We run hotels and want indoor robots that bring room-service orders and parcels to guests' doors, so that night staff can stay at the desk.
We will operate and repair the robots ourselves, in corridors and lifts that guests also use.

1. We need 100 robots a year.
2. One trip carries two orders of up to 5 kg each, each up to 200 × 230 × 130 mm. An order stays locked until its own guest is there, then is presented within 6 s. Nothing that closes may press on a hand with more than 50 N.
3. Smooth, rounded body, at most 520 mm wide, 570 mm long and 1,150 mm high. Under 60 kg empty, so that two people can lift it.
4. It travels at 1 m/s and turns on the spot within 650 mm. Loaded, it climbs 1-in-12 ramps and stays put on them without power.
5. Our lifts have sill gaps of 35 mm and stop up to 10 mm off level. It must enter them forwards, also from a standstill.
6. Loaded, it stops from full speed within 0.6 m on polished stone (friction 0.4). It must not drive over a stair edge in either direction.
7. It must not tip when a guest leans 150 N on an opened, loaded compartment.
8. It recognises guests' faces 1.2 to 1.7 m above the floor, 0.6 m from its front.
9. It works 9 hours on a charge and recharges within 5 hours. Our docks give 29 V, 7 A through two level contacts, 72 and 96 mm above the floor.
10. With a flat battery, staff with a key can push it away and take the orders out. Guests cannot.
11. Our technicians change the battery, or reach the main computer, with hand tools in 15 minutes.
12. The maker is a small builder of service machines. It has no hard moulds for plastics, and its fitters assemble by hand.

# The design

## What the lift, the ramp and the guest ask

I take 50 kg empty and 60 kg loaded, or 589 N. A 1-in-12 ramp asks for 589 × 0.083 = 49 N, plus about 12 N of rolling drag. The lift sill asks for more, and from a standstill. A guest leaning on an open compartment sets the stability case. These three settle the wheels before anything else.

## Presenting two orders

Two bins side by side under lids would fit the width, but would hold the load near 900 mm. Drawers hold it near 590 mm, which puts the centre of gravity 10 × 310 / 60 = 52 mm lower. Doors would keep the weight inside the footprint, but the guest would have to reach deep under the screen and then close them. I choose two powered drawers, one above the other, and accept their leverage. Only one opens at a time, on level floor.

Each ABS tub is 165 mm deep outside and about 239 × 267 mm inside at its foot, so the order fits. Travel is 350 mm: the mouth's rear edge then lies at the screen pod's front edge, and the whole mouth is clear.

## Wheels that keep their grip

Two driven wheels on one central axis turn the robot on the spot. Its farthest corner sweeps a circle of about 555 mm.

Four casters stand rigidly on the frame and the driven wheels are sprung. The reverse, sprung casters and rigid driven wheels, would let the body nod whenever a drawer runs out. The price is that the tyres carry about 260 N whatever the payload.

Each wheel trails on an arm whose pivot is 88 mm ahead of the axle and 68 mm above the floor. Each newton of thrust therefore adds 68/88 = 0.77 N of tyre load. At the rated 121 N the tyres carry 354 N and need a friction of 0.34. With the pivot behind the axle they would carry 166 N and need 0.73. Braking pays for this, since it takes the same share off.

The damper's spring gives 18 N/mm × 7 mm = 126 N. Its 63.7 mm lever makes that 91 N at the wheel, and the unsprung weight brings the tyre to about 130 N.

## Getting over the sill

The front casters carry about 199 N loaded, and thrust relieves them by 0.45 N per newton. A 75 mm wheel in the 35 mm gap meets the 10 mm step at 45° and needs 1.0 times its load, so F = 1.0 × 199 / 1.45 = 137 N and a friction of 0.38. A 50 mm wheel needs about 206 N and 0.49. So the front casters are 75 mm. The rear ones carry only about 130 N and stay at 50 mm; they need about 154 N and 0.41.

An acetal skid under the nose hangs 11 mm above the floor. It passes the step by 1 mm, may brush the lift's floor as the casters dip into the gap, and catches the robot when someone leans on a drawer.

## Motors inside the wheels

Hub motors leave 164 mm between the axles' inner ends, where the 104 mm wide battery slides in. Each gives 5 N m rated and 12 N m peak. At a tyre radius of 82.5 mm the pair gives 121 and 291 N, and 1 m/s is 116 rpm. The ramp takes half the rating. The sill goes over it for a moment.

Two 6202 bearings sit either side of the tyre's middle. The fixed C45 axle carries the tyre's middle 58 mm outside the arm. At full bump, 225 N × 58 mm over 273 mm³ at the flats gives 48 MPa, and a hard sideways scrub about doubles that. Normalised C45 bar of this thickness yields at about 305 MPa, which leaves a factor of 3.2 for the notch at the flats' shoulder. Arms, forks and clamps are milled or sawn from 6061 aluminium.

Spring-applied 5 N m brakes hold 121 N against the ramp's 49 N. The tyres also grip enough there: facing downhill, 0.4 × (260 − 38) = 89 N.

## Moving and locking a drawer

A leadscrew would lock a drawer by itself, but nobody could then pull it out with a flat battery. I use a rack and a 20 mm pinion. The gearmotor's 0.4 N m over 10 mm gives 40 N, against the 22 N of the plunger that the drawer presses in. At 76 rpm the drawer moves at 80 mm/s and opens in 4.4 s. The driver's current limit sets the 40 N.

A sprung, bevelled bolt locks each drawer. One key lock pulls both bolts by cable, and the plungers push the drawers ajar. A second lock frees both brakes, and its contact keeps the drive dead meanwhile.

## Low weight, light covers

The base plate is 7.94 mm steel and the deck above it 3.04 mm steel. Floor, walls and top deck are aluminium. Steel low down and aluminium above keep the weight low.

At 100 a year, flat and bent sheets are laser cut, which needs no tools of their own. The large side and rear shells are drawn from 1.9 mm aluminium. The skirts, fronts, tubs and cap are thermoformed on simple tools, so each has to draw off in one direction. The screen pod, neck, wheel covers and the covers' brackets have ribs, feet or bosses that a formed sheet cannot give, and are printed in nylon powder.

## Seeing faces, floors and edges

The face camera sits 956 mm up, tilted 30 degrees. The cap's rim arches up in front so that it sees to 54 degrees. A face at 1.7 m, 0.6 m from the front, lies at about 47 degrees.

A laser scanner looks out through a slot about 20 mm high above the skirt, and sonars cover the front and back. A camera in the pod's chin watches the floor ahead. Eight downward sensors surround the wheels; where only they see the floor, speed falls to 0.25 m/s, and in reverse to 0.125 m/s.

## Supply and leads

The 24 V, 24 Ah pack holds 576 Wh, or 11.5 h at a mean 50 W. A 20 Ah pack would do for 9.6 h when new, but only for 7.7 h once worn to 80%. Seven by seven cells of 3.5 Ah weigh about 2.4 of the pack's 3.3 kg. They stand in five rows, 93 × 185 × 65 mm, inside its 104 × 220 × 80 mm case. The dock leaves 5.2 A for charging, so a full charge takes at least 4.6 h.

The stop button breaks the drive contactor's coil and, with a second contact, the drawers' supply. Heavy leads stay low. Two bundles rise behind the rear wall through grommets. The motor leads have a slack loop at the arms, and release cables bend at 40 mm radius, ten times their thickness.

## Building it and opening it again

Wheels, casters and sensors go onto the base plate. The body is built on its own floor and set on four pillars. Drawers, pod, side shells, head and rear shell follow. The battery, its hatch and the rear skirt come last.

So the battery comes out after two skirt screws and three hatch screws. The skirt carries the dock, sonar and camera leads, which need enough slack to lay it aside. The computer is behind the lowest front panel, held by two screws that show beside the open lower drawer. The wheel driver, under the deck, takes longer to reach.

## Check against the brief

1. Volume: the processes suit 100 a year, but it isn't shown that the fitters can build two robots a week. Their hours and the shells' press tools have to be worked out.
2. Orders: size met, 4.4 s and 40 N by calculation. The force on a hand is to be measured. Each drawer has its own bolt; that it opens only for its own guest is to be tested.
3. Size: met, 466 × about 511 × 1,003 mm. Mass: 50 kg estimated without foot and ballast, to be weighed with them.
4. Speed, turning, ramp and holding: met by calculation.
5. Sill: to be tested. From a standstill the driven tyres need most: on the step's edge their contact leans by 29°, which takes a friction of tan 29° = 0.55 and about 9 of each motor's 12 N m. A smooth or wet sill therefore needs a run-up; after a stop there, the program backs the robot off and takes one. Sills are only taken forwards.
6. Stop: 0.4 × (260 − 0.77F) gives F = 80 N, 1.33 m/s² and 0.38 m. With 0.12 s of delay that is 0.50 m, and 0.56 m with 10 kg of ballast, to be tested. Stair edges: to be tested. Backwards at the worst slant, 0.25 m/s would leave a margin of only about 1 mm. The controller therefore holds reversing to 0.125 m/s, which adds at least 0.12 × 125 = 15 mm. Forwards, a stop from 0.25 m/s takes 54 of the 59 mm between sensor and caster wheel, and 58 mm with 10 kg of ballast, so a lower limit has to be worked out there too.
7. Leaning: missed. It tips at about 165 N by estimate after driving forwards, and at less when a turn or reversing has swung the front casters' wheels forward, so it doesn't surely hold 150 N. Someone who hangs 17 kg or more on the drawer can tip the robot. A foot must therefore run out under the drawer on arrival, before the guest can unlock it; its reach, room and weight have to be worked out. With a flat battery, staff must be able to pull it out before they open the drawers, and to push it in before they move the robot.
8. Faces: the view is met by geometry, recognition is to be tested.
9. Run time: 11.5 h from a new pack by calculation, and 576 × 0.8 / 50 = 9.2 h from one worn to 80%. That leaves little to spare, so to be tested. The rated loads come to about 45 W at rest and 64 W on the move, before losses, so 50 W allows driving for only about a quarter of the time; the real mean has to be worked out from the hotels' trips. The dock may not quite fill the pack either: seven cells in series need 7 × 4.2 = 29.4 V, and it gives 29 V less the diodes' drop. A tenth less charge would leave the worn pack 9.2 × 0.9 = 8.3 h. It must then be replaced once worn to 450 / 518 = 87%, not 80%. At a steady 5.2 A it charges in 4.6 h, but the current falls as the pack fills, so the 5 h are to be tested too. Dock heights: met by calculation.
10. Flat battery: two key locks free the brakes and the drawers. Whether the plungers can turn a gearmotor at rest is to be tested.
11. Service: few screws, but the time is to be tested.
12. Maker: met, with no hard moulds.

Two more weak spots remain. A backward push of about 38 N at the cap, with the brakes on, starts to lift the front casters of an empty robot. Ballast must go low into the base, as much as the 60 kg limit, the stop and the sill allow. The foot comes first, since its own weight lies low and counts towards the 60 kg; what it leaves for ballast has to be worked out. A kilogram over the axle, 192 mm ahead of the rear casters' wheels, adds at most 9.81 × 192 / 980 = 1.9 N at the cap, so even 10 kg leave it below 60 N; whether a harder push tips the robot or rolls it away has to be tested. There is also no touch bumper, so avoiding contact rests on the sensors. Both skirts need touch strips that open the stop circuit. How far they give way, how they clear the docks and where their leads run have to be worked out, and how hard the robot still hits has to be measured.

The model below still lacks the foot, the ballast and the touch strips. They must be in before its release.

design.py (build123d, millimetres) builds the pieces and their assembly, and ends with product, the parts list, where each made piece names the folder of its shop programs. Its other words: bodies: what moves as one, the first standing still; joins: how the copies of a body hold; joints: a tree, each at 0 in the pose drawn; stops: copies that meet at the end of a range; loops: pins that close a linkage; couples: gears, screws, belts and cables; followers: pushed along until they touch; rolls: how it runs on the floor; springs: their two ends; cables: drawn only; order: each copy with the way it comes from, and how far; show: about six seconds of the product at work; along: threaded on before the wire is fixed; carries: the load of its use; yearly: how many are made in a year; spec: the ratings, loads, sizes and flows of such a product; drives: what moves each axis; tools: tool points with their payload. Part 1 of 4:

FILE: design.py
"""Egg-shaped hotel delivery robot: two braked hub wheels on sprung trailing arms, four casters, two powered drawers.

The front is -y, the drive axle lies along x, and the robot's left is +x.
"""

import math
from functools import cache

from build123d import *


X, Y, Z = Vector(1, 0, 0), Vector(0, 1, 0), Vector(0, 0, 1)
SIDES = (1, -1)
CUT, KEEP = Mode.SUBTRACT, Mode.INTERSECT


def pair(x, y):
    return [(x, y), (-x, y)]


def four(x, y):
    return pair(x, y) + pair(x, -y)


def moved(points, by):
    return [(x + by[0], y + by[1]) for x, y in points]


# Stock and fasteners
BASE_T, BRIDGE_T, PLATE_T, DECK_T, SHEET_T, THIN_T, BOARD_T = 7.94, 6.35, 4.76, 3.04, 1.9, 1.52, 1.6
PITCH = {3: 0.5, 4: 0.7, 5: 0.8, 6: 1, 8: 1.25, 12: 1}
CLEAR = {3: 3.4, 4: 4.5, 5: 5.5, 6: 6.6, 8: 9}
CLINCH_HOLE, STUD_HOLE = {3: 4.2, 4: 5.4}, 4
INSERT_L = {3: 4, 4: 6}
BOND, BEAD, GLUE_BED = 0.1, 0.19, 0.35  # glue lines: on an exact face, on the free side of a formed cover, and in a bed between lands
SEAM, REAR_SEAM = 0.3, 1.6  # half the gap between two covers, and the whole gap beside the rear shell
GRIP = 0.02  # a dowel's hole is reamed this much under size where it is pressed in, and over size where it slips in
EDGE_BREAK = 0.3  # taken off the cut edges of the shells and the base plate before they are painted
PEG_D, PEG_L, PEG_HOLE = 6, 2.5, 6.6  # covers stand on pegs, so that their screws lie where a driver comes

# The egg: height, half width, half depth; its plan is a superellipse
EGG = [(30, 196, 237), (250, 223, 249), (480, 233, 253), (720, 214, 232), (920, 150, 164)]  # the back repeats the front
FULLNESS = 3.1
SKIRT_Z, SLOT_Z, HEM_Z, BROW_Z = 36, 163, 184, 920
SHELL_T, COVER_T, PRINT_T = SHEET_T, 3, 2.2  # walls
SHELL_SEAM_X = 118  # the pressed side shells end here, on seams with the pod, sill and rear shell
SKIRT_SEAM_Y = 105
DOOR = [(161, 195), (190, 409), (191, 490), (183, 613), (149, 819)]  # the side of the opening for the black fronts
DOOR_R_LOW, DOOR_R_HIGH, DOOR_GAP = 72, 58, 3
TRIM_D, TRIM_BITE = 5.4, 1.4  # the round lip all round the opening and along the scanner's slot, and how far its middle lies behind the edge
FRONT_SEAMS = [409, 613]
FRONT_GAP, FRONT_BACKS = 2, (-190, -200, -182)  # each front's back edges lie in a plane, to hold it while it is routed
LINE_PITCH, LINE_W, LINE_DEPTH = 17, 1.6, 0.8  # the fine level grooves of the fronts
ARCH_R, ARCH_PROUD, ARCH_BLEND, ARCH_Z, SLOT_END_Y = 96, 9, 5, 22, -30
SONAR_X, SONAR_Z, SONAR_PITCH, SONAR_D, SONAR_HOLE = 96, 99, 22, 10, 10.2

# Head
SCREEN_LEAN = math.radians(42)
SCREEN = Plane((0, -217, 881), X, (0, -math.cos(SCREEN_LEAN), math.sin(SCREEN_LEAN)))
POD = [(0, 98, -58, 14), (35, 100, -42, 16), (70, 107, -26, 20), (105, 118, -10, 26)]  # depth behind the screen, half width, lower edge, corner
POD_T, BEZEL_T, POD_LAP, POD_BLEND, BROW_BEAD = 2.5, 3, 10, 16, 2.4
LCD_ACTIVE, LCD_MODULE = (154, 86), (165, 100, 5.7)  # 7 inch panel
GLASS, GLASS_R, GLASS_ROOM = (168, 98, 1.1), 5, 1  # bedded in silicone, which also fills the room round its edge
LCD_WINDOW, GASKET_T, GASKET_SET = [size + 2.2 for size in LCD_ACTIVE], 1, 0.7  # each gasket is squeezed by 30%
LCD_Z = -BEZEL_T - GASKET_SET
BEZEL_BOSSES, BEZEL_BOSS_H, BACKING_T = pair(89, 36) + pair(89, -20), LCD_MODULE[2] + GASKET_SET - LCD_Z, 3
BACKING_HOLE = 3.6  # ISO 273 coarse, since pod and bezel are both printed
# A depth camera in the pod's chin sees the floor from 0.3 to 1.8 m ahead; on polished stone a loaded stop from 1 m/s takes 0.5 m with its delay
FLOOR_CAMERA = Pos(0, -227, 832) * Rot(57, 0, 0)
POD_FEET = pair(66, -136)
RING_Z, RING_GAP, RING_H, RING_OUT, RING_IN = BROW_Z + 0.5, 0.5, 9, 1.5, 13  # the ring hangs from the neck, clear of the head plate
NECK_Z, NECK_INSET, NECK_T = RING_Z + RING_GAP + RING_H, 6, 2
CAP_PLAN, CAP_FULLNESS, CAP_TOP, CAP_RIM, CAP_T = (159, 171), 2.9, 1003, 955, 3
CAP_ARCH, CAP_ARCH_X, CAP_ARCH_Y = 30, (128, 58), (-30, -140)  # the rim lifts by this much, between these places
CAMERA, VISOR, VISOR_Z, VISOR_DEPTH = (60, 12, 17), (108, 26), 960, 1
CAMERA_Z, CAMERA_TILT = 956, 30  # it sees from level up to the cap's rim at 54 degrees: a face 1.7 m high from 0.55 m away
NECK_BOSSES, NECK_TOES, RING_PEGS = pair(60, 128), pair(60, -133), [(141, 0), (-141, 0), (0, 155), (0, -155)]
TOE_W, TOE_T, TOE_L, TOE_LEAD = 24, 8, 8, (4, 1.5)
HEELS, HEEL_PAD, HEEL_GAP = pair(38, -131), (16, 12, 3), 2  # foam, squeezed by a third, holds the toes up against the head plate
MIC_Z, MIC_D, MIC_R, MIC_HOLES, MIC_PORT, MIC_DUCT, MIC_GASKET_T, MIC_GAP = 990, 70, 29, four(12, 12), 2, 3, 2, 1.4
MICS = [(MIC_R * math.cos(math.radians(a)), MIC_R * math.sin(math.radians(a))) for a in range(0, 360, 60)]

# Chassis
PLATE_Z, DECK_Z, FLOOR_Z, TOP_Z = 33.6, 158, 186, 805
PLATE_TOP, DECK_TOP, FLOOR_TOP, TOP_TOP = PLATE_Z + BASE_T, DECK_Z + DECK_T, FLOOR_Z + PLATE_T, TOP_Z + DECK_T
HEAD_Z = RING_Z - DECK_T
PILLARS, PILLAR_D, SPIGOT_D, SPIGOT_H = four(170, 102), 20, 12, 8
HEAD_PILLARS, HEAD_PILLAR_D = four(95, 90), 12
# It climbs 5 degrees loaded. It takes a lift's sill, 35 wide and 10 off level, forward and from rest: so the front casters are the larger ones
CASTER_X, CASTER_Y, ARM_X, REAR_CASTER_Y, CASTER_TRAIL, CASTER_FLANGE = 93, -161, 102, 172, 20, 2.5
CASTERS, REAR, FRONT = pair(ARM_X, REAR_CASTER_Y) + pair(CASTER_X, CASTER_Y), 0, 1  # all four stand on the frame; their sizes, rear and front:
CASTER_RS, CASTER_WS, CASTER_HS, CASTER_PLATES, CASTER_HOLES, CASTER_WELLS = (25, 37.5), (20, 24), (72, 100), (50, 60), (four(19, 19), four(23, 23)), (94, 122)
HORN_R = 2
BRIDGE_W, BRIDGE_WEB, BRIDGE_BEND, BRIDGE_HOLES = CASTER_PLATES[FRONT], 33, 8.6, four(12, 17)
SEAT_W, SEAT_END, SEAT_WEB, SEAT_FOOT, SEAT_HOLES = 52, 30, -47, -102, moved(four(15, 11), (0, -81))  # from the rear caster's axis
SEAT_RISE, BRIDGE_RISE = (h - PLATE_TOP for h in CASTER_HS)
# One drawer opens at a time, and only on level floors. A skid under the front, which clears a sill, catches the robot when someone leans on that drawer
SKID, SKID_Y, SKID_GAP, SKID_BEVEL, SKID_HOLES, SKID_BORE, SKID_WAY = (100, 24), -216, 11, 2, pair(40, 0), (9.5, 9), 9
BATTERY, BATTERY_Y, BATTERY_PLAY, BATTERY_KEY, BATTERY_KEY_H = (104, 220, 80), 76, 1, (20, -14), 10  # it slides in from behind, until its groove ends on a rubber key
STRAP_W, STRAP_L, STRAP_Y, STRAP_HOLES, STRAP_H = 110, 144, 35, four(65, 42), BATTERY[2] + BATTERY_PLAY
PAD, PAD_GAP, PADS = (44, 30, 6), 4.4, pair(24, 62)
HATCH_Y, HATCH_W, HATCH_ZS, HATCH_THREAD = BATTERY_Y + BATTERY[1] / 2 + PAD_GAP, 108, (30, 112), 15
HATCH_FACE, HATCH_HOLES = HATCH_Y + DECK_T, [(x, PLATE_Z + BASE_T / 2) for x in (-30, 0, 30)]
# A cliff sensor looks down ahead of and behind each tyre, and beyond each caster, past its trailing wheel: whatever an edge's angle, one is over it before a wheel
CLIFFS, SEAT_CLIFF, BRIDGE_CLIFF, CLIFF_EAR = pair(162, -142) + pair(162, 142), (-26, 45), (35, -39), 22  # those on ears are placed from the left casters' axes
CLIFF_L, CLIFF_DROP, SENSOR_NUT_H = 30, 14, 4
LAMPS, LAMP, LAMP_HOLES, LENS_H, LAMP_WAYS = four(152, 101), (18, 42), [(0, 16.5), (0, -16.5)], 6, four(135, 86)
SKIRT_HOLES, ARCH_HOLES = pair(23, -213), [(179, 88), (179, -88)]
SCANNER_Y, SCANNER_W, SCANNER_Z, SCANNER_HOLES, CRADLE_HOLES = -185, 56, 131, four(21, 21), four(48, 18)
DRIVER, DRIVER_Y, DRIVER_HOLES, PORT_H, MOTOR_PORT_Y, BRAKE_PORT_Y, DRIVER_PORTS = (130, 97, 31), -85, four(71, 35), 16, 32, 14, (38, 14)
TRUNK, POWER_WAY, TOP_WAY, GROMMET_HOLE, LAMP_WAY_D = (14, 162), (-36, 178), (0, 154), 36, 9
LEAD_HOLE, LEAD_BORE = 20, 16  # passes a drawer motor's six-way JST PH plug, 14.5 across its corners
DOCK_WINDOW, DOCK_R, DOCK_Z, DOCK_FACE, DOCK_X, DOCK_FOOT = (100, 76), 6, 98, 246, 40, (43, 48)
CONTACT, CONTACT_ZS, CONTACT_HOLES, DOCK_CAMERA_Z = (56, 14), (72, 96), pair(23, 0), 122
STUD_X, STUD_L, LUG_T, LUG_REACH, LUG_L, WASHER_T = -12, 12, 0.8, 9, 11, 0.8  # a nut clamps each dock lead's lug straight onto the copper

# Boards
BOARD, BOARD_HOLES = (100, 70), four(46, 31)
POWER_BOARD, POWER_HOLES, POWER_AT = (140, 90), four(66, 41), (-82, 242)  # on the rear wall, where its fuses show with the rear shell off
CONTACTOR, CONTACTOR_AT, CONTACTOR_HOLES = (40, 32, 44), (75, 268), pair(26, 0)
CONTROL_AT, CARGO_AT, DISPLAY_AT = (78, -52), (78, 52), (0, -50)
STANDOFF_L = 12
# The keyed sockets on each board, by what is plugged into them; only those of the same voltages take the same plug
POWER_SOCKETS = {
    "battery": (42, -33), "drive": (-12, -33), "dock": (58, 28), "jack": (47, 37), "switch": (-50, 37), "stop": (-32, 38), "coil": (-15, 38),
    "computer": (-1, 38), "head": (15, 38), "cargo": (32, 38), "control": (18, 29), "release": (-27, 28),
    **{f"lamp {k}": (-64, 25 - 9 * k) for k in range(4)},
}
CONTROL_SOCKETS = {
    "supply": (-26, 28), "computer": (-5, 28), "driver": (6, 28), "cargo": (16, 28), "sonars": (30, 28), "battery": (-43, 6),
    **{f"cliff {k}": (43, 18 - 9 * k) for k in range(5)}, **{f"cliff {k + 5}": (28 - 9 * k, -29) for k in range(3)},
}
CARGO_SOCKETS = {
    "supply": (-30, 28), "bus": (-30, -28), "strip": (-16, 28), "fan 0": (-7, 28), "fan 1": (2, 28), "motor 0": (41, 12), "motor 1": (41, -12),
    "latch 0": (-15, -28), "latch 1": (-6, -28), **{f"end {k}": (-42, 15 - 10 * k) for k in range(4)},
}
LAMP_SOCKET = (4.5, 0)
COMPUTER, COMPUTER_AT, COMPUTER_HOLES = (110, 146, 44), (-72, 20), four(40, 79)
COMPUTER_PORTS = {"control": -30, "floor": -10, "network": 10, "scanner": 30, "camera": 50, "supply": 70}  # along y, on its left side
RADIO, RADIO_AT, RADIO_HOLES = (70, 50, 22), (0, 45), pair(41, 0)
SPEAKER, SPEAKERS, SPEAKER_HOLES = (50, 28, 36), pair(62, 126), pair(31, 0)
ANTENNAS, HEAD_WAY = [*pair(85, 0), (0, 112)], (0, 55)
FAN, FAN_T, GUARD_T, FANS, FAN_HOLES = 60, 15, 1.6, pair(68, 320), four(25, 25)

# Wheels and their suspension
TYRE_R, TYRE_W, TRACK = 82.5, 45, 350
DRUM_R, DRUM_BORE, DRUM_MOUTH, DRUM_FLOOR, DRUM_FACE, MAGNET_SEAT = 66, 58, -19, 12.5, 26.5, 8
COVER_FLANGE, COVER_FACE, COVER_SPIGOT, COVER_PCD = -23, -32, 3, 124
BEARING_BORE, BEARING_D, BEARING_W, BEARING_LIP, BEARING_RACE, BALL_TRACK = 15, 35, 11, 29, 21.4, (20.4, 3)  # 6202-2RS
WAVE_D, WAVE_L = 21, 1  # the outboard bearing floats on a wave spring
AXLE_AF, AXLE_BORE, LEAD_Z, LEAD_D, BUSH_BORE, PHASE_D = 13, 8, -13.5, 7, 6.4, 2.2
STATOR_SEAT, STATOR_Z, KEY, KEY_L, KEY_Z, KEY_DEPTH = 20, -9, 6, 14, -1, 3.5  # key to DIN 6885
KEY_GRIP, STATOR_GRIP = 0.02, 0.03  # the keyway is cut to P9, and the stator's seat is ground oversize
# Each wheel trails on an arm, which a coil-over damper presses down with 126 N. That puts 130 N on the tyre and 9.5 N more for each mm that it rises.
# The pivot lies ahead and high, so each newton of thrust adds 0.77 N to the tyres' load and takes 0.45 N off the front casters
PIVOT_Y, PIVOT_Z, ARM_DROOP, ARM_BUMP = -88, 68, 5.5, 6.5  # 8.5 down and 10 up at the wheel
ARM_W, ARM_H, ARM_BOSS, ARM_R, ARM_CRANK, AXLE_PROUD = 30, 24, 20, 8, (14, 34), 0.8
FORK_EYE, ARM_EYE, EYE_W, EYE_GAP = (0, 64), (133, 52), 16, 16.4  # the damper's eyes, in y and z from the pivot
DAMPER_D, DAMPER_BODY, ROD_D, SPRING_SEAT_D, SPRING_END = 18, 98, 6, 28, 19
SPRING_D, SPRING_WIRE, SPRING_L, SPRING_FREE = 26, 3.2, 40, 47  # five working coils: 18 N/mm
AXLE_FLATS = ARM_X + ARM_W / 2 - TRACK / 2  # the flats' shoulder lies on the arm, and so sets the track
AXLE_END = AXLE_FLATS - ARM_W - 5
BRAKE_D, BRAKE_L, BRAKE_HOLES, BRAKE_LEVER, DISC_D, DISC_T, DISC_PCD, BRAKE_THREAD = 84, 17, pair(36, 0), 48, 76, 8, 66, 12
PILOT_D, PILOT_L = 34, 3  # the brake's flange is centred on this spigot of the hub cover, and its body on the axle's journal: both H7 on g6
PIN_D, BUSH_D, BUSH_L = 8, 10, 10
FORK_W, FORK_L, FORK_TOP, FORK_HOLES = 46, 22, 86, pair(12, 0)
FORK_WINDOWS, WINDOW_R = [((0, 0.5), (ARM_W + 2.4, 29)), (FORK_EYE, (EYE_GAP, 24))], 5  # for the arm and for the damper: middle and size
DOWEL_D, DOWEL_L, DOWEL_DEPTH, FORK_DOWELS = 4, 14, 8, [(18, 6), (-18, -6)]
DOWEL_SLOT = 1  # a fork's first dowel stands in a hole and places it; the second only aims it, in a slot that is this much longer than wide
PIN_END, CLIP_GROOVE, CLIP_T = 3.5, 7, 0.9
CLAMP, CLAMP_HOLES = (ARM_W, 44, 12), four(8, 15)  # its screws are tightened crosswise to 5 N m
BUFFER_D, BUFFER_H, BUFFER_Y, BUFFER_STUD = 20, 30, PIVOT_Y + 45, 10  # the arm comes down on it

# Body frame
POST, POST_X, POST_Y = 20, 160, 122
POSTS = four(POST_X, POST_Y)
WALL_X, BACK_Y, WALL_ZS = POST_X - POST / 2, POST_Y + POST / 2, (FLOOR_TOP + 1, TOP_Z - 1)
BAY_X = WALL_X - SHEET_T
FLANGE_Y = -BACK_Y - 4.2
FLANGE_FACE = FLANGE_Y - SHEET_T / 2
DRAWER_ZS = [z + 11 for z in FRONT_SEAMS]
SHELF_ZS = [z - 6 for z in DRAWER_ZS]
SHELF_LIP, SHELF_SCREW = 24, 15
WALL_SCREW_ZS = [216, *(z - SHELF_SCREW for z in SHELF_ZS), 778]
BACK_SCREW_ZS = [240, 500, 755]
WALL_WAY, BACK_WAY = (0, 300), (TRUNK[0], 245)
SIDE_FEET, SIDE_HEADS = [(190, 50), (190, -50)], [(128, 45), (128, -45)]
BACK_FEET, BACK_HEADS, BACK_FIX_X, BACK_FIX_ZS = pair(55, 215), pair(55, 168), 78, (208, 826)
SILL_HOLES, LOW_HOLES = pair(45, -226), pair(100, -200)
SERVICE_X, SERVICE_Z = 180, 420  # the lower front's two screws show beside the open drawer
STOP_Z, SWITCH_AT, JACK_AT, BUTTON_HOLE, JACK_HOLE = 745, (40, 440), (-40, 440), 22.3, 8.2
LOCKS, LOCK_L = pair(40, 560), 45  # key releases that need no power: for the brakes, and for the drawers
STRIP_XS, STRIP_ZS, STRIP_T, STRIP_FIX_X = (98, 132), [(200, 496), (504, 800)], 3, 107
VENT, VENT_ZS, GRILLE_ZS = (56, 4), range(296, 345, 8), (850, 858, 866)
BRACKET_T = 5

# Drawers
TRAVEL = 350  # the tub's whole mouth comes out past the screen pod
SLIDE_L, SLIDE_H, SLIDE_W, SLIDE_T, SLIDE_Y, SLIDE_Z = 350, 45, 12.7, 1.2, -175, 28
SLIDE_FIXED, SLIDE_MOVING = (-95, 0, 95), (-150, 155)
CARRIER_X, CARRIER_YS, CARRIER_H, CARRIER_TAIL = BAY_X - SLIDE_W, (-198, 126), 86, 202  # its sides run on through the rear wall
MOUNT_Y, MOUNT_ZS, MOUNT_H = -184, (16, 62), 120
TUB, TUB_Y, TUB_T, TUB_DRAFT, TUB_R, TUB_RIM, TUB_HOLES = (245, 273, 165), -48, 2.9, 3, 30, 7, four(90, 105)
MODULE, TEETH, BACKLASH = 1, 20, 0.15
RACK_H, RACK_W, RACK_TEETH, RACK_Y, RACK_Z, RACK_HOLES = 10, 10, 118, -169, 61, range(15, 356, 85)
RACK_L = RACK_TEETH * math.pi * MODULE
PINION_X, PINION_Y = CARRIER_X + RACK_H + MODULE * TEETH / 2, RACK_Y + 3 * math.pi * MODULE
PINION_W, PINION_HUB, PINION_H, SHAFT_D, SET_SCREW_Z = 8, 13, 15, 4, 11.5
MOTOR_D, MOTOR_L, MOTOR_Z, MOTOR_HOLES, MOTOR_EARS, MOTOR_WAY = 25, 68, 77, (8.5, -8.5), [(6, -33), (6, -50)], (-95, 138)
MESH_SET = 1  # the bracket slides this far each way on its screws, which face the front, to set the backlash on the running drawer
LATCH_Y, LATCH_Z, LATCH_STROKE, LATCH_EARS, BOLT_W, BOLT_BEVEL = -50, 72, 5, (16, -16), 10, 4.5
PLUNGER_Z, PLUNGER_L, PLUNGER_STROKE, PLUNGER_OUT = 30, 48, 10, 2
PLUNGER_Y = TUB_Y + TUB[1] / 2 + (PLUNGER_Z + 0.5 - SHEET_T) * math.tan(math.radians(TUB_DRAFT))
RACK_YS = [RACK_Y + y for y in RACK_HOLES]
END_YS, END_WAYS, END_SWITCH = (90, -160), (66, -95), (6, 20, 10)  # shut and open; each answers only to its own magnet's pole
MAGNET_YS, MAGNET_Z = (END_YS[0], END_YS[1] + TRAVEL), SLIDE_Z + SLIDE_H / 2 + END_SWITCH[2] / 2
MAGNET_D, END_WAY_Z = 6, MAGNET_Z + 9


def mirrored(half):
    return [(-x, y) for x, y in reversed(half)] + half


# Middle lines of the bent sheets; the inner radius is one thickness, and more on the casters' bridge and seats
BRIDGE_LINE = mirrored([(BRIDGE_WEB, BRIDGE_T / 2), *((x, BRIDGE_RISE + BRIDGE_T / 2) for x in (BRIDGE_WEB, CASTER_X + BRIDGE_W / 2))])
SEAT_LINE = [(y, BRIDGE_T / 2) for y in (SEAT_FOOT, SEAT_WEB)] + [(y, SEAT_RISE + BRIDGE_T / 2) for y in (SEAT_WEB, SEAT_CLIFF[1] + CLIFF_EAR / 2)]
STRAP_LINE = mirrored([(BATTERY[0] / 2 + BATTERY_PLAY + THIN_T / 2, z + THIN_T / 2) for z in (STRAP_H, 0)] + [(STRAP_L / 2, THIN_T / 2)])
CRADLE_LINE = mirrored([(34, -SHEET_T / 2), (34, DECK_Z - SCANNER_Z - SHEET_T / 2), (56, DECK_Z - SCANNER_Z - SHEET_T / 2)])
SHELF_LINE = mirrored([(BAY_X - SHEET_T / 2, -SHEET_T / 2), (BAY_X - SHEET_T / 2, -SHELF_LIP)])
CARRIER_LINE = mirrored([(CARRIER_X - SHEET_T / 2, SHEET_T / 2), (CARRIER_X - SHEET_T / 2, CARRIER_H)])
WALL_LINE = [(WALL_X - SHEET_T / 2, BACK_Y), (WALL_X - SHEET_T / 2, FLANGE_Y), (220, FLANGE_Y)]
MOTOR_LINE = [(FLANGE_FACE - SHEET_T / 2 - PINION_Y, z) for z in (MOTOR_EARS[1][1] - 7, -SHEET_T / 2)] + [(-18, z) for z in (-SHEET_T / 2, -23)]


# ---------------------------------------------------------------- features


def at(x, y, z, way=Z):
    """A place whose z axis points along way."""
    return Plane((x, y, z), z_dir=way).location


def level(points, z, way=Z):
    return [at(x, y, z, way) for x, y in points]


def block(xs, ys, zs, mode=Mode.ADD):
    add(Solid.make_box(abs(xs[1] - xs[0]), abs(ys[1] - ys[0]), abs(zs[1] - zs[0]), Plane((min(xs), min(ys), min(zs)))), mode=mode)


def span(size, middle=0):
    return middle - size / 2, middle + size / 2


def rounds(places, d, z0, z1, mode=Mode.ADD):
    """A cylinder from z0 to z1 along each place's z axis."""
    add([Solid.make_cylinder(d / 2, z1 - z0, Plane(p * Pos(0, 0, z0))) for p in places], mode=mode)


def holes(points, d):
    with Locations(*points):
        Circle(d / 2, mode=CUT)


def turned(profile):
    """The solid of a profile of (radius, z) about z."""
    with BuildPart() as p:
        with BuildSketch(Plane.XZ):
            with BuildLine():
                Polyline(*profile, close=True)
            make_face()
        revolve(axis=Axis.Z)
    return p.part


def tap_drill(d, depth):
    """Diameter and depth of the drilling for a blind thread."""
    return round(d - PITCH[d], 1), depth + 3 * PITCH[d]


def tapped(places, d, depth):
    """Blind threads that run against each place's z axis."""
    core, deep = tap_drill(d, depth)
    tool = turned([(0, 0), (d / 2, 0), (d / 2, -depth), (core / 2, -depth), (core / 2, -deep), (0, -deep - 0.3 * core)])
    add([p * tool for p in places], mode=CUT)


def insert_seats(places, d):
    rounds(places, d + 1, -INSERT_L[d] - 1.5, 1, CUT)


def pegs(points, z):
    """Under a foot that stands at z."""
    peg = turned([(0, 1), (PEG_D / 2, 1), (PEG_D / 2, 0.4 - PEG_L), (PEG_D / 2 - 0.4, -PEG_L), (0, -PEG_L)])
    add([place * peg for place in level(points, z)])


def folded(line, t, inner=None):
    """The section of a sheet that is bent along a middle line."""
    with BuildSketch() as s:
        with BuildLine():
            FilletPolyline(*line, radius=(inner or t) + t / 2)
        trace(line_width=t)
    return s.sketch


# ---------------------------------------------------------------- the outer form

TURNS = [math.radians(90 + 7.5 * k) for k in range(48)]


def girth(z):
    """Half width and half depth at a height, on the smooth curve through the rows."""
    return [sum(row[i] * math.prod((z - other[0]) / (row[0] - other[0]) for other in EGG if other is not row) for row in EGG) for i in (1, 2)]


def oval(a, b, turn, n):
    c, s = math.cos(turn), math.sin(turn)
    return Vector(a * c, b * s) / (abs(c) ** n + abs(s) ** n) ** (1 / n)


def skin_normal(z, turn):
    point = lambda z, t: oval(*girth(z), t, FULLNESS) + Z * z
    return (point(z, turn + 0.001) - point(z, turn - 0.001)).cross(point(z + 1, turn) - point(z - 1, turn)).normalized()


def skin_point(z, turn, inset=0, square=True):
    """The point at that height which lies inset under the skin, measured square to it or level."""
    normal = skin_normal(z, turn)
    out = Vector(normal.X, normal.Y)
    return oval(*girth(z), turn, FULLNESS) + Z * z - out * (inset / out.length ** (2 if square else 1))


def skin_place(x, z, back=True, inset=0):
    """The place on the back or front at x and z, with its z axis pointing out."""
    low, high = 0, math.pi
    for _ in range(30):
        turn = (low + high) / 2
        low, high = (turn, high) if skin_point(z, turn, inset).X > x else (low, turn)
    turn = turn if back else -turn
    normal = skin_normal(z, turn)
    return Plane(skin_point(z, turn, inset), Z.cross(normal), normal).location


def loop(points):
    return Face(Wire(Edge.make_spline(points, periodic=True, parameters=list(range(len(points) + 1)))))


def plan(z, inset):
    """The egg's outline at a height, drawn in by inset, as a sketch."""
    return loop([skin_point(z, t, inset, False) - Z * z for t in TURNS])


@cache
def egg(inset=0):
    with BuildPart() as p:
        loft([loop([skin_point(z, t, inset) for t in TURNS]) for z in range(10, 941, 93)])
    return p.part


def peel(t):
    """Leaves of the part what lies in the egg's skin."""
    add(egg(), mode=KEEP)
    add(egg(t), mode=CUT)


@cache
def door_outline(inset=0):
    with BuildSketch() as s:
        with BuildLine():
            for side in SIDES:
                Spline(*[(side * x, z) for x, z in DOOR])
            for x, z in DOOR[0], DOOR[-1]:
                Line((-x, z), (x, z))
        make_face()
        fillet(s.vertices().group_by(Axis.Y)[0], DOOR_R_LOW)
        fillet(s.vertices().group_by(Axis.Y)[-1], DOOR_R_HIGH)
        if inset:
            offset(amount=-inset)
    return s.sketch


@cache
def door(inset=0):
    with BuildPart() as p:
        extrude(Plane.XZ * door_outline(inset), 300, dir=-Y)
    return p.part


def ease(v, start, end):
    t = min(max((v - start) / (end - start), 0), 1)
    return t * t * (3 - 2 * t)


def cap_height(x, y, inset=0):
    """The height of the cap's top, or of the face that lies inset under it."""

    def top(x, y):
        rim = CAP_RIM + CAP_ARCH * ease(abs(x), *CAP_ARCH_X) * ease(y, *CAP_ARCH_Y)
        return CAP_TOP - (CAP_TOP - rim) * (abs(x / CAP_PLAN[0]) ** CAP_FULLNESS + abs(y / CAP_PLAN[1]) ** CAP_FULLNESS)

    return top(x, y) - inset * math.hypot(1, top(x + 0.5, y) - top(x - 0.5, y), top(x, y + 0.5) - top(x, y - 0.5))


def cap_plan(grow=0):
    return loop([oval(CAP_PLAN[0] + grow, CAP_PLAN[1] + grow, t, CAP_FULLNESS) for t in TURNS])


@cache
def dome(inset=0):
    """All that lies under the cap's top, or inset under it."""
    sections = []
    for y in range(-192, 193, 16):
        crown = Edge.make_spline([Vector(x, y, cap_height(x, y, inset)) for x in range(-180, 181, 12)], parameters=list(range(31)))
        sections.append(Face(Wire([crown, *Wire.make_polygon([crown @ 1, (180, y, 800), (-180, y, 800), crown @ 0], close=False).edges()])))
    with BuildPart() as p:
        loft(sections)
    return p.part


@cache
def pod_body(inset=0):
    """The screen's housing, flaring into the egg."""
    with BuildPart() as p:
        for depth, half, low, corner in POD:
            with BuildSketch(SCREEN.offset(-depth + (inset > 0))):
                with Locations((0, low + inset)):
                    RectangleRounded(2 * (half - inset), 240, corner - inset, align=(Align.CENTER, Align.MIN))
        loft()
    return p.part


def on_screen(points, depth, way=1):
    return [SCREEN.location * at(x, y, -depth, Z * way) for x, y in points]


SONAR_PLACES = [skin_place(side * SONAR_X, SONAR_Z, back) for back in (False, True) for side in SIDES]
STOP_PLACE, SWITCH_PLACE, JACK_PLACE = skin_place(0, STOP_Z), skin_place(*SWITCH_AT), skin_place(*JACK_AT)
LOCK_PLACES = [skin_place(x, z) for x, z in LOCKS]
BUTTON_PLACES = [STOP_PLACE, SWITCH_PLACE, *LOCK_PLACES]
BACK_FIXINGS = [skin_place(side * BACK_FIX_X, z) for z in BACK_FIX_ZS for side in SIDES]
BACK_FIXINGS += [skin_place(side * STRIP_FIX_X, sum(zs) / 2) for side in SIDES for zs in STRIP_ZS]
BACK_INSERTS = [p * Pos(0, 0, -SHELL_T - 0.2) for p in BACK_FIXINGS]
VENTS = [(x, z) for x, _ in FANS for z in VENT_ZS] + [(x, z) for x, _ in pair(45, 0) for z in GRILLE_ZS]
FRONT_SPANS = list(zip([HEM_Z, *(z + FRONT_GAP / 2 for z in FRONT_SEAMS)], [*(z - FRONT_GAP / 2 for z in FRONT_SEAMS), BROW_Z]))


def front_lines(k):
    """Heights of the grooves in the lower, middle or upper front."""
    first = FRONT_SEAMS[0] + (k - 1) * (FRONT_SEAMS[1] - FRONT_SEAMS[0])
    return [first + LINE_PITCH * i for i in range(1, 12)]


# ---------------------------------------------------------------- covers


def make_left_shell():
    rim = door_outline().face().outer_wire()
    edge = sorted((p for p in (rim @ (k / 160) for k in range(160)) if p.X > SHELL_SEAM_X - 14), key=lambda p: p.Y)
    edge = [(skin_place(p.X, p.Y, False, SHELL_T).position.Y, p.Y) for p in edge]
    with BuildPart() as p:
        block((SHELL_SEAM_X + SEAM, 300), span(600), (HEM_Z, BROW_Z))
        peel(SHELL_T)
        with BuildSketch(Plane.YZ):  # the edge round the fronts is trimmed along the press's stroke
            with BuildLine():
                Spline(*edge)
                Polyline(edge[-1], (-300, edge[-1][1]), (-300, edge[0][1]), edge[0])
            make_face()
        extrude(amount=300, mode=CUT)
    return p.part


def make_right_shell():
    with BuildPart() as p:
        add(mirror_of(make_left_shell()))
    return p.part


def mirror_of(part):
    with BuildPart() as p:
        add(part)
        mirror(about=Plane.YZ, mode=Mode.REPLACE)
    return p.part


def edge_trim(places, t=0):
    """A round lip: pushed onto the cut edge of a cover t thick, or solid on a printed one. Places lie along it, with their z axes pointing out."""
    with BuildSketch() as section:
        Circle(TRIM_D / 2)
        if t:
            with Locations((0, -TRIM_BITE)):
                Rectangle(t, TRIM_D, align=(Align.CENTER, Align.MIN), mode=CUT)
    path = Edge.make_spline([place.position for place in places])
    with BuildPart() as p:
        for place in places:
            along, out = path.tangent_at(place.position), Plane(place).z_dir
            with BuildSketch(Plane(place.position, out - along * out.dot(along), along)):
                add(section.sketch)
        loft()
    return p.part


def round_door(count):
    """Places along the lip of the opening."""
    rim = door_outline(-TRIM_BITE).face().outer_wire()
    return [skin_place(p.X, p.Y, False, SHELL_T / 2) for p in (rim @ (k / count) for k in range(count))]


def door_lip(high):
    """The lip across the opening's top or bottom, from one side shell to the other."""
    places = [p for p in round_door(180) if abs(p.position.X) < SHELL_SEAM_X + 12 and (p.position.Z > FRONT_SEAMS[0]) == high]
    with BuildPart() as p:
        add(edge_trim(sorted(places, key=lambda p: p.position.X)))
        block(span(2 * (SHELL_SEAM_X - SEAM)), (-300, 0), (0, BROW_Z), KEEP)
    return p.part


def along_slot(step):
    """Places along the lip under the scanner's slot, from the right to the left."""
    z = SLOT_Z - TRIM_BITE
    return [at(*skin_point(z, turn, COVER_T / 2), skin_normal(z, turn)) for turn in (math.radians(a) for a in range(180, 361, step))]


@cache
def make_left_trim():
    return edge_trim(sorted((p for p in round_door(180) if p.position.X > SHELL_SEAM_X + 1), key=lambda p: p.position.Z), SHELL_T)


def make_right_trim():
    return mirror_of(make_left_trim())


def make_skirt_trim():
    return edge_trim([place for place in along_slot(3) if place.position.Y < -SKIRT_SEAM_Y - 1], COVER_T)


def make_rear_shell():
    with BuildPart() as p:
        block(span(2 * (SHELL_SEAM_X + SEAM - REAR_SEAM)), (0, 300), (HEM_Z, BROW_Z))
        peel(SHELL_T)
        for places, d in (BUTTON_PLACES, BUTTON_HOLE), ([JACK_PLACE], JACK_HOLE), (BACK_FIXINGS, CLEAR[4]):
            rounds(places, d, -6, 3, CUT)
        with BuildSketch(Plane.XZ):
            with Locations(*VENTS):
                SlotOverall(*VENT)
        extrude(amount=-300, mode=CUT)
    return p.part


def make_sill():
    """The silver strip under the fronts."""
    with BuildPart() as p:
        block(span(2 * (SHELL_SEAM_X - SEAM)), (-300, 0), (HEM_Z, HEM_Z + 30))
        peel(PRINT_T)
        with BuildPart():
            block(span(150), (-300, SILL_HOLES[0][1] + 8), (FLOOR_TOP, FLOOR_TOP + 3))
            add(egg(1), mode=KEEP)
        add(door(), mode=CUT)
        add(door_lip(False))
        rounds(level(SILL_HOLES, FLOOR_TOP), CLEAR[4], -1, 5, CUT)
    return p.part


def front(k):
    with BuildPart() as p:
        block(span(600), (-300, FRONT_BACKS[k]), FRONT_SPANS[k])
        if k != 1:
            add(door(DOOR_GAP), mode=KEEP)
        peel(COVER_T)
        add([Solid.extrude(Pos(0, 0, z - LINE_W / 2) * Face(plan(z, -4).outer_wire(), [plan(z, LINE_DEPTH).outer_wire()]), Z * LINE_W) for z in front_lines(k)], mode=CUT)
    return p.part


def make_lower_front():
    return front(0)


def make_middle_front():
    return front(1)


def make_upper_front():
    return front(2)


def sonar_eyes(places):
    return [p * Pos(side * SONAR_PITCH / 2, 0, 0) for p in places for side in SIDES]


def make_front_skirt():
    with BuildPart() as p:
        block(span(600), (-300, -SKIRT_SEAM_Y - SEAM), (SKIRT_Z, SLOT_Z))
        peel(COVER_T)
        rounds(sonar_eyes(SONAR_PLACES[:2]), SONAR_HOLE, -8, 3, CUT)
    return p.part


def make_rear_skirt():
    with BuildPart() as p:
        block(span(600), (SKIRT_SEAM_Y + SEAM, 300), (SKIRT_Z, HEM_Z - 1))
        peel(COVER_T)
        rounds(sonar_eyes(SONAR_PLACES[2:]), SONAR_HOLE, -8, 3, CUT)
        with BuildSketch(Plane.XZ):
            with Locations((0, DOCK_Z)):
                RectangleRounded(DOCK_WINDOW[0] + 2 * SEAM, DOCK_WINDOW[1] + 2 * SEAM, DOCK_R + SEAM)
        extrude(amount=-300, mode=CUT)
    return p.part


def arch(inset, low):
    with BuildPart() as p:
        with BuildSketch(Plane.YZ.offset(150)):
            with Locations((0, TYRE_R)):
                Circle(ARCH_R - inset)
                Rectangle(2 * (ARCH_R - inset), TYRE_R - low, align=(Align.CENTER, Align.MAX))
            with Locations((0, low)):
                Rectangle(300, 100, align=(Align.CENTER, Align.MAX), mode=CUT)
        extrude(amount=100)
        add(egg(inset - ARCH_PROUD), mode=KEEP)
        fillet([edge for edge in p.faces().sort_by(Axis.X)[-1].edges() if edge.center().Z > low + 1], ARCH_BLEND - inset)
    return p.part


def make_left_wheel_cover():
    """The side of the skirt, with the arch that stands proud over the wheel."""
    with BuildPart() as p:
        block((0, 300), span(2 * (SKIRT_SEAM_Y - SEAM)), (SKIRT_Z, HEM_Z - 1))
        block((0, 300), (-300, SLOT_END_Y), (SLOT_Z, 300), CUT)
        add(egg(), mode=KEEP)
        add(arch(0, ARCH_Z))
        add(egg(PRINT_T), mode=CUT)
        with BuildPart():  # the slot's lip runs on into the arch
            add(edge_trim([place for place in along_slot(2) if place.position.X > 0 and -SKIRT_SEAM_Y - 12 < place.position.Y < SLOT_END_Y]))
            block((0, 300), (SEAM - SKIRT_SEAM_Y, 0), (0, 300), KEEP)
        add(arch(PRINT_T, ARCH_Z - 5), mode=CUT)
        with BuildPart():  # feet under the base plate
            for x, y in ARCH_HOLES:
                block((x - 6, 220), span(14, y), (PLATE_Z - BRACKET_T, PLATE_Z))
            add(egg(1 - ARCH_PROUD), mode=KEEP)
        rounds(level(ARCH_HOLES, PLATE_Z), CLEAR[4], -BRACKET_T - 1, 1, CUT)
    return p.part


def make_right_wheel_cover():
    with BuildPart() as p:
        add(mirror_of(make_left_wheel_cover()))
    return p.part


def camera_room(margin, front):
    """A box round a camera, from its back to the place front on its axis."""
    with BuildPart() as p:
        block(span(CAMERA[0] + 2 * margin), (front, CAMERA[1]), span(CAMERA[2] + 2 * margin))
    return p.part


def make_pod():
    with BuildPart() as p:
        add(egg())
        add(pod_body())
        block(span(300), (-300, -100), (TOP_Z - 20, BROW_Z + 10), KEEP)
        fillet([edge for edge in p.edges() if all(body.shell().distance_to(edge @ 0.5) < 0.01 for body in (egg(), pod_body()))], POD_BLEND)
        block(span(2 * (SHELL_SEAM_X - SEAM)), (-300, -120), (TOP_Z, BROW_Z), KEEP)
        add(egg(PRINT_T), mode=CUT)
        add(pod_body(POD_T), mode=CUT)
        add(door(), mode=CUT)
        add(door_lip(True))
        with BuildPart():  # the frame behind the display, to which the bezel is screwed
            with BuildSketch(SCREEN.offset(-BEZEL_BOSS_H)):
                Rectangle(220, LCD_MODULE[1] + 6)
                RectangleRounded(LCD_WINDOW[0] - 8, LCD_WINDOW[1] - 8, 6, mode=CUT)
            extrude(amount=-BACKING_T)
            add(FLOOR_CAMERA * camera_room(2.5, -10))
            add(pod_body(1), mode=KEEP)
        add(FLOOR_CAMERA * camera_room(BOND, -20), mode=CUT)
        rounds(on_screen(BEZEL_BOSSES, BEZEL_BOSS_H), BACKING_HOLE, -BACKING_T - 1, 1, CUT)
        with BuildPart():  # laps behind the side shells' edges
            for side in SIDES:
                block(span(2 * POD_LAP, side * SHELL_SEAM_X), (-300, -100), (830, BROW_Z - 8))
            add(egg(SHELL_T + BOND), mode=KEEP)
            add(egg(SHELL_T + BOND + STRIP_T), mode=CUT)
        for x, y in POD_FEET:  # legs down to the top deck
            block(span(20, x), (-190, y + 8), (TOP_TOP, TOP_TOP + BRACKET_T))
            with BuildSketch(Plane.YZ.offset(x - math.copysign(8, x))):
                Polygon((-190, TOP_TOP + 1), (y + 8, TOP_TOP + 1), (y + 8, TOP_TOP + 7), (-195, 838), (-216, 834), (-216, 827), (-190, 821), align=None)
            extrude(amount=1.5, both=True)
        rounds(level(POD_FEET, TOP_TOP), CLEAR[4], -1, BRACKET_T + 1, CUT)
    return p.part


def glass_outline(grow=0):
    with BuildSketch() as s:
        RectangleRounded(GLASS[0] + 2 * grow, GLASS[1] + 2 * grow, GLASS_R + grow)
    return s.sketch


def make_bezel():
    """The black face round the screen, and the brow between it and the light ring."""
    with BuildPart() as p:
        with BuildSketch(SCREEN):
            Rectangle(240, 140)
        extrude(amount=-150)
        block(span(300), (-300, -120), (TOP_Z, BROW_Z), KEEP)
        with BuildPart(mode=CUT):
            with BuildSketch(SCREEN.offset(-BEZEL_T)):
                Rectangle(260, 300)
            extrude(amount=-200)
            block(span(300), span(700), (BROW_Z - BEZEL_T, 1100), CUT)
        rounds([at(0, SCREEN.origin.Y + (BROW_Z - SCREEN.origin.Z) * math.tan(SCREEN_LEAN) + 0.4, BROW_Z - 0.3, X)], BROW_BEAD, -120, 120)  # parts the brow from the screen
        add(pod_body(POD_T + SEAM), mode=KEEP)
        extrude(Pos(0, 0, BROW_Z - 5) * plan(BROW_Z, -0.5), 10, dir=Z, mode=CUT)
        with BuildSketch(SCREEN):
            Rectangle(*LCD_WINDOW)
        extrude(amount=-BEZEL_T, mode=CUT)
        extrude(SCREEN * glass_outline(GLASS_ROOM), -GLASS[2] - BOND, mode=CUT)
        rounds(on_screen(BEZEL_BOSSES, 0), 8, -BEZEL_BOSS_H, -2)
        insert_seats(on_screen(BEZEL_BOSSES, BEZEL_BOSS_H, -1), 3)
    return p.part


def make_display_gasket():
    with BuildPart() as p:
        with BuildSketch():
            Rectangle(*LCD_MODULE[:2])
            Rectangle(*LCD_WINDOW, mode=CUT)
        extrude(amount=GASKET_T)
    return p.part


def make_light_ring():
    with BuildPart() as p:
        with BuildSketch():
            add(plan(BROW_Z, RING_OUT))
            add(plan(BROW_Z, RING_IN), mode=CUT)
            holes(RING_PEGS, 3.4)
        extrude(amount=RING_H)
    return p.part


NECK_FACE = girth(BROW_Z)[1] - NECK_INSET
FACE_CAMERA = Pos(0, VISOR_DEPTH + 0.5 - NECK_FACE + CAMERA[2] / 2 * math.sin(math.radians(CAMERA_TILT)), CAMERA_Z) * Rot(-CAMERA_TILT, 0, 0)


def make_neck():
    """The black band under the cap, with the camera's window in its visor."""
    under_cap = lambda x, y: cap_height(x, y, CAP_T)
    with BuildPart() as p:
        with BuildSketch(Plane.XY.offset(NECK_Z)):
            add(plan(BROW_Z, NECK_INSET))
            add(plan(BROW_Z, NECK_INSET + NECK_T), mode=CUT)
        extrude(amount=80)
        with BuildSketch(Plane.XY.offset(NECK_Z)):  # flange on the light ring
            add(plan(BROW_Z, NECK_INSET + 1))
            add(plan(BROW_Z, RING_IN + 2), mode=CUT)
        extrude(amount=NECK_T)
        with BuildPart():  # pads that the cap is bonded to, webs to their legs, and the visor's backing
            for x, y in (136, 0), (-136, 0), *NECK_TOES, *NECK_BOSSES:
                ys = (y - math.copysign(TOE_T, y), 2 * y) if y else span(30)
                block(span(30 if y else 16, x), ys, (under_cap(x, y) - 10, CAP_TOP))
                if y:
                    block(span(4, x), (y, 2 * y), (NECK_Z, CAP_TOP))
            with BuildPart():
                block(span(VISOR[0] + 4), (-200, -100), span(VISOR[1] + 4, VISOR_Z))
                extrude(Pos(0, 0, NECK_Z) * plan(BROW_Z, NECK_INSET + NECK_T + VISOR_DEPTH), 80, dir=Z, mode=CUT)
            add(FACE_CAMERA * camera_room(2.5, -16))
            extrude(Pos(0, 0, NECK_Z) * plan(BROW_Z, NECK_INSET + 1.5), 80, dir=Z, mode=KEEP)
        # The cap is what hands take hold of: its pads stand on two screws behind, and on two toes that slide in under the head plate
        rounds(level(NECK_BOSSES, RING_Z), 12, 0, CAP_TOP - RING_Z)
        for (x, y), heel in zip(NECK_TOES, HEELS):
            with BuildSketch(Plane.YZ.offset(x)):
                sole, tip = HEAD_Z - TOE_T, y - TOE_L
                Polygon((y + TOE_T, CAP_TOP), (y, CAP_TOP), (y, HEAD_Z), (tip + TOE_LEAD[0], HEAD_Z), (tip, HEAD_Z - TOE_LEAD[1]), (tip, sole), (y + TOE_T, sole), align=None)
            extrude(amount=TOE_W / 2, both=True)
            block((heel[0] - math.copysign(HEEL_PAD[0] / 2, x), x), span(HEEL_PAD[1], heel[1]), span(6, RING_Z + HEEL_GAP + 3))
        with BuildPart():  # the bridge that seals each microphone to its own hole in the cap
            block(span(264), span(12), (NECK_Z, CAP_TOP))
            add(dome(CAP_T + 5), mode=CUT)
            rounds([at(0, 0, MIC_Z)], MIC_D + 2, MIC_GAP, 20)
            add(dome(CAP_T + GLUE_BED), mode=KEEP)
        add(dome(CAP_T + BEAD), mode=KEEP)
        rounds(level(MIC_HOLES, MIC_Z), 7, 0, MIC_GAP + 1)
        rounds(level(MICS, MIC_Z), MIC_DUCT, 0, 20, CUT)
        insert_seats(level(MIC_HOLES, MIC_Z, -Z), 3)
        insert_seats(level(NECK_BOSSES, RING_Z, -Z), 4)
        rounds(level(RING_PEGS, NECK_Z), 3, -5, 1)
        with BuildPart(mode=CUT):  # the oblong window
            with BuildSketch(Plane.XZ):
                with Locations((0, VISOR_Z)):
                    SlotOverall(*VISOR)
            extrude(amount=200)
            extrude(Pos(0, 0, NECK_Z) * plan(BROW_Z, NECK_INSET + VISOR_DEPTH), 80, dir=Z, mode=CUT)
        add(FACE_CAMERA * camera_room(BOND, -20), mode=CUT)
    return p.part


def make_heel_pad():
    with BuildPart() as p:
        with BuildSketch():
            RectangleRounded(*HEEL_PAD[:2], 2)
        extrude(amount=HEEL_PAD[2])
    return p.part


def make_microphone_gasket():
    with BuildPart() as p:
        with BuildSketch():
            Circle(MIC_D / 2)
            Circle(MIC_R - 6, mode=CUT)
            holes(MICS, MIC_DUCT)
        extrude(amount=MIC_GASKET_T)
    return p.part


def make_cap():
    with BuildPart() as p:
        extrude(Pos(0, 0, BROW_Z) * cap_plan(), 100, dir=Z)
        add(dome(), mode=KEEP)
        add(dome(CAP_T), mode=CUT)
        rounds(level(MICS, MIC_Z), MIC_PORT, 0, 20, CUT)  # for the microphones
    return p.part


# ---------------------------------------------------------------- what carries the covers


def bonded(t, gap):
    """Trims a bracket to the inside of a cover of that thickness."""
    add(egg(t + gap), mode=KEEP)


def glue_pad(xs, ys, zs, t):
    with BuildPart() as p:
        block(xs, ys, zs)
        add(egg(t + 2.7), mode=CUT)
    return p.part

def side_bracket(z, points, reach):
    """Bonded into a side shell; its feet stand on the plate at z."""
    x = points[0][0]
    with BuildPart() as p:
        add(glue_pad((x, 300), span(128), (z, z + 34), SHELL_T))
        for _, y in points:
            block((x - 8, 300), span(22, y), (z, z + BRACKET_T))
            with BuildSketch(Plane.XZ.offset(-y - math.copysign(9.5, y))):
                Polygon((x - 8, z), (300, z), (300, z + 30), (reach, z + 30), (x - 8, z + BRACKET_T + 1), align=None)
            extrude(amount=1.5, both=True)
        bonded(SHELL_T, BOND)
    return p.part


def make_shell_foot():
    with BuildPart() as p:
        add(side_bracket(FLOOR_TOP, SIDE_FEET, 208))
        pegs(SIDE_FEET, FLOOR_TOP)
    return p.part


def make_shell_head():
    with BuildPart() as p:
        add(side_bracket(TOP_TOP, SIDE_HEADS, 170))
        rounds(level(SIDE_HEADS, TOP_TOP), CLEAR[4], -1, BRACKET_T + 1, CUT)
    return p.part


def back_bracket(z, points, inserts):
    """Screwed to the plate at z; the rear shell is screwed to its two bosses."""
    with BuildPart() as p:
        block(span(2 * BACK_FIX_X + 16), (points[0][1] + 8, 300), (z, z + BRACKET_T))
        for x, y in points:
            block(span(16, x), (y - 8, 300), (z, z + BRACKET_T))
        for place in inserts:
            block(span(16, place.position.X), (place.position.Y - 14, 300), (z, place.position.Z + 8))
        bonded(SHELL_T, 0)
        rounds(level(points, z), CLEAR[4], -1, BRACKET_T + 1, CUT)
        insert_seats(inserts, 4)
    return p.part


def make_rear_foot():
    return back_bracket(FLOOR_TOP, BACK_FEET, BACK_INSERTS[:2])


def make_rear_head():
    return back_bracket(TOP_TOP, BACK_HEADS, BACK_INSERTS[2:4])


@cache
def seam_strip(k):
    """Bonded along a side shell's rear edge. It backs the seam, and the rear shell is screwed down on it."""
    insert = BACK_INSERTS[4 + k]
    with BuildPart() as p:
        block(STRIP_XS, (100, 300), STRIP_ZS[k])
        add(egg(SHELL_T + BOND + STRIP_T), mode=CUT)
        bonded(SHELL_T, BOND)
        with BuildPart():
            rounds([insert], 12, -9, 2)
            bonded(SHELL_T, 0)
        insert_seats([insert], 4)
    return p.part


def make_lower_left_strip():
    return seam_strip(0)


def make_upper_left_strip():
    return seam_strip(1)


def make_lower_right_strip():
    return mirror_of(seam_strip(0))


def make_upper_right_strip():
    return mirror_of(seam_strip(1))


def glue_bed(width, way, low):
    """The glue's room on a bracket in the rear (1) or front (-1) skirt, between four lands."""
    ys = (way * 200, way * 300)
    with BuildPart() as p:
        block(span(width + 8), ys, (low - 1, 160))
        add(egg(COVER_T + GLUE_BED), mode=CUT)
        for x, z in *pair(width / 2, low + 6), *pair(width / 2, 135):
            block(span(10, x), ys, span(5, z), CUT)
    return p.part


def make_skirt_bracket():
    heel = SKIRT_HOLES[0][1] + 8
    with BuildPart() as p:
        add(glue_pad(span(92), (-200, -300), (PLATE_TOP, 150), COVER_T))
        block(span(72), (heel, -300), (PLATE_TOP, PLATE_TOP + 9))
        for side in SIDES:
            with BuildSketch(Plane.YZ.offset(side * 34)):
                Polygon((heel, PLATE_TOP), (-234, 146), (-300, 146), (-300, PLATE_TOP), align=None)
            extrude(amount=1.5, both=True)
        bonded(COVER_T, BEAD)
        add(glue_bed(92, -1, PLATE_TOP), mode=CUT)
        insert_seats(level(SKIRT_HOLES, PLATE_TOP, -Z), 4)
    return p.part


def contact_places(y):
    return [at(x, y, z, -Y) for z in CONTACT_ZS for x, _ in CONTACT_HOLES]


def dock_places(y, way):
    return [at(x, y, z, way) for x, z in pair(DOCK_X, DOCK_Z)]


def make_dock_block():
    """The rear skirt's bracket, with the insulating face for the dock contacts and the docking camera. Two screws from outside hold it on the battery hatch."""
    width, low = DOCK_WINDOW[0] + 24, DOCK_FOOT[0]
    with BuildPart() as p:
        add(glue_pad(span(width), (200, 300), (low, 150), COVER_T))
        block(span(2 * DOCK_X), (HATCH_FACE, 300), DOCK_FOOT)
        for side in SIDES:
            with BuildSketch(Plane.YZ.offset(side * DOCK_X)):
                Polygon((HATCH_FACE, low), (300, low), (300, 146), (234, 146), (HATCH_FACE, HATCH_ZS[1]), align=None)
            extrude(amount=1.5, both=True)
        bonded(COVER_T, BEAD)
        add(glue_bed(width, 1, low), mode=CUT)
        rounds(dock_places(HATCH_FACE, Y), 13, 0, DOCK_FACE - HATCH_FACE - 1)
        with BuildSketch(Plane.XZ.offset(-DOCK_FACE)):
            with Locations((0, DOCK_Z)):
                RectangleRounded(*DOCK_WINDOW, DOCK_R)
        extrude(amount=14)
        for z in CONTACT_ZS:
            block(span(CONTACT[0] + 0.4), (DOCK_FACE - 2, 300), span(CONTACT[1] + 0.4, z), CUT)
            block(span(CONTACT[0]), (200, DOCK_FACE - 7), span(CONTACT[1] + 2, z), CUT)
            block((STUD_X - 6.5, STUD_X + LUG_REACH + 4), (200, 300), span(CONTACT[1] - 1, z), CUT)  # bares the copper for the lug and its nut
        rounds(contact_places(DOCK_FACE), CLEAR[3], 0, 20, CUT)
        block(span(CAMERA[0] + 2 * BOND), (200, 300), span(CAMERA[2] + 2 * BOND, DOCK_CAMERA_Z), CUT)
        rounds(dock_places(HATCH_FACE, Y), CLEAR[4], -1, BRACKET_T, CUT)
        rounds(dock_places(HATCH_FACE, Y), 8.5, BRACKET_T, 100, CUT)
    return p.part


def make_contact():
    with BuildPart() as p:
        with BuildSketch():
            RectangleRounded(*CONTACT, 2)
            holes(CONTACT_HOLES, 3)
            holes([(STUD_X, 0)], STUD_HOLE)
        extrude(amount=DECK_T)
    return p.part


MOUNT_X = CARRIER_X - SHEET_T


def mount_places(z, x=MOUNT_X):
    return [at(side * x, MOUNT_Y, z + h, X * side) for side in SIDES for h in MOUNT_ZS]


def drawer_mount(z):
    """Bonded behind a drawer's front; its cheeks are screwed between the carrier's sides."""
    low = z + 2 * SHEET_T + 1
    with BuildPart() as p:
        block(span(2 * MOUNT_X - 2), (-300, MOUNT_Y + 7), (low, low + PRINT_T))
        block(span(2 * MOUNT_X - 30), (-205, 0), (low, low + PRINT_T), CUT)
        for side in SIDES:
            add(glue_pad((side * (MOUNT_X - 24), side * MOUNT_X), (-300, -150), (low, z + MOUNT_H), COVER_T))
            block((side * (MOUNT_X - PRINT_T), side * MOUNT_X), (-300, MOUNT_Y + 7), (low, z + MOUNT_H))
        rounds(mount_places(z), 11, -9, -1)
        bonded(COVER_T, BEAD)
        insert_seats(mount_places(z), 4)
    return p.part


def make_middle_mount():
    return drawer_mount(DRAWER_ZS[0])


def make_upper_mount():
    return drawer_mount(DRAWER_ZS[1])


def service_places(y, way):
    return [at(x, y, z, way) for x, z in pair(SERVICE_X, SERVICE_Z)]


def make_lower_mount():
    """Bonded behind the lower front; it stands on two pegs in the body's floor."""
    with BuildPart() as p:
        block(span(2 * LOW_HOLES[0][0] + 20), (-300, -226), (222, 222 + PRINT_T))
        for x, y in LOW_HOLES:
            add(glue_pad(span(26, x), (-300, -150), (212, 380), COVER_T))
            block(span(24, x), (-226, y + 8), (FLOOR_TOP, FLOOR_TOP + BRACKET_T))
            with BuildSketch(Plane.YZ.offset(x + math.copysign(9.5, x))):
                Polygon((y + 8, FLOOR_TOP), (y + 8, 205), (-226, 376), (-300, 376), (-300, 214), (-226, 214), (-226, FLOOR_TOP), align=None)
            extrude(amount=1.5, both=True)
        bonded(COVER_T, BEAD)
        pegs(LOW_HOLES, FLOOR_TOP)
    return p.part


def make_left_ear():
    """Bonded behind the lower front's upper corner, and screwed to the wall's flange: that front is the service panel."""
    with BuildPart() as p:
        add(glue_pad((SERVICE_X - 36, SERVICE_X - 6), (-300, -150), (352, 392), COVER_T))
        with BuildSketch(Plane.YZ.offset(SERVICE_X - 7.6)):
            Polygon((-300, 354), (-195, 354), (FLANGE_FACE, SERVICE_Z - 18), (FLANGE_FACE, SERVICE_Z + 8), (-150, SERVICE_Z + 8), (-195, 390), (-300, 390), align=None)
        extrude(amount=1.5, both=True)
        block((SERVICE_X - 8, SERVICE_X + 6), (FLANGE_FACE - BRACKET_T, FLANGE_FACE), (SERVICE_Z - 18, SERVICE_Z + 8))
        bonded(COVER_T, BEAD)
        rounds(service_places(FLANGE_FACE, -Y)[:1], CLEAR[4], -1, BRACKET_T + 1, CUT)
    return p.part


def make_right_ear():
    with BuildPart() as p:
        add(mirror_of(make_left_ear()))
    return p.part


# ---------------------------------------------------------------- base

ARM_XS = [side * ARM_X for side in SIDES]
BUFFERS, SEAT_SCREWS = pair(ARM_X, BUFFER_Y), [h for caster in CASTERS[:2] for h in moved(SEAT_HOLES, caster)]
FORK_SCREWS, DOWELS = ([h for x in ARM_XS for h in moved(points, (x, PIVOT_Y))] for points in (FORK_HOLES, FORK_DOWELS))
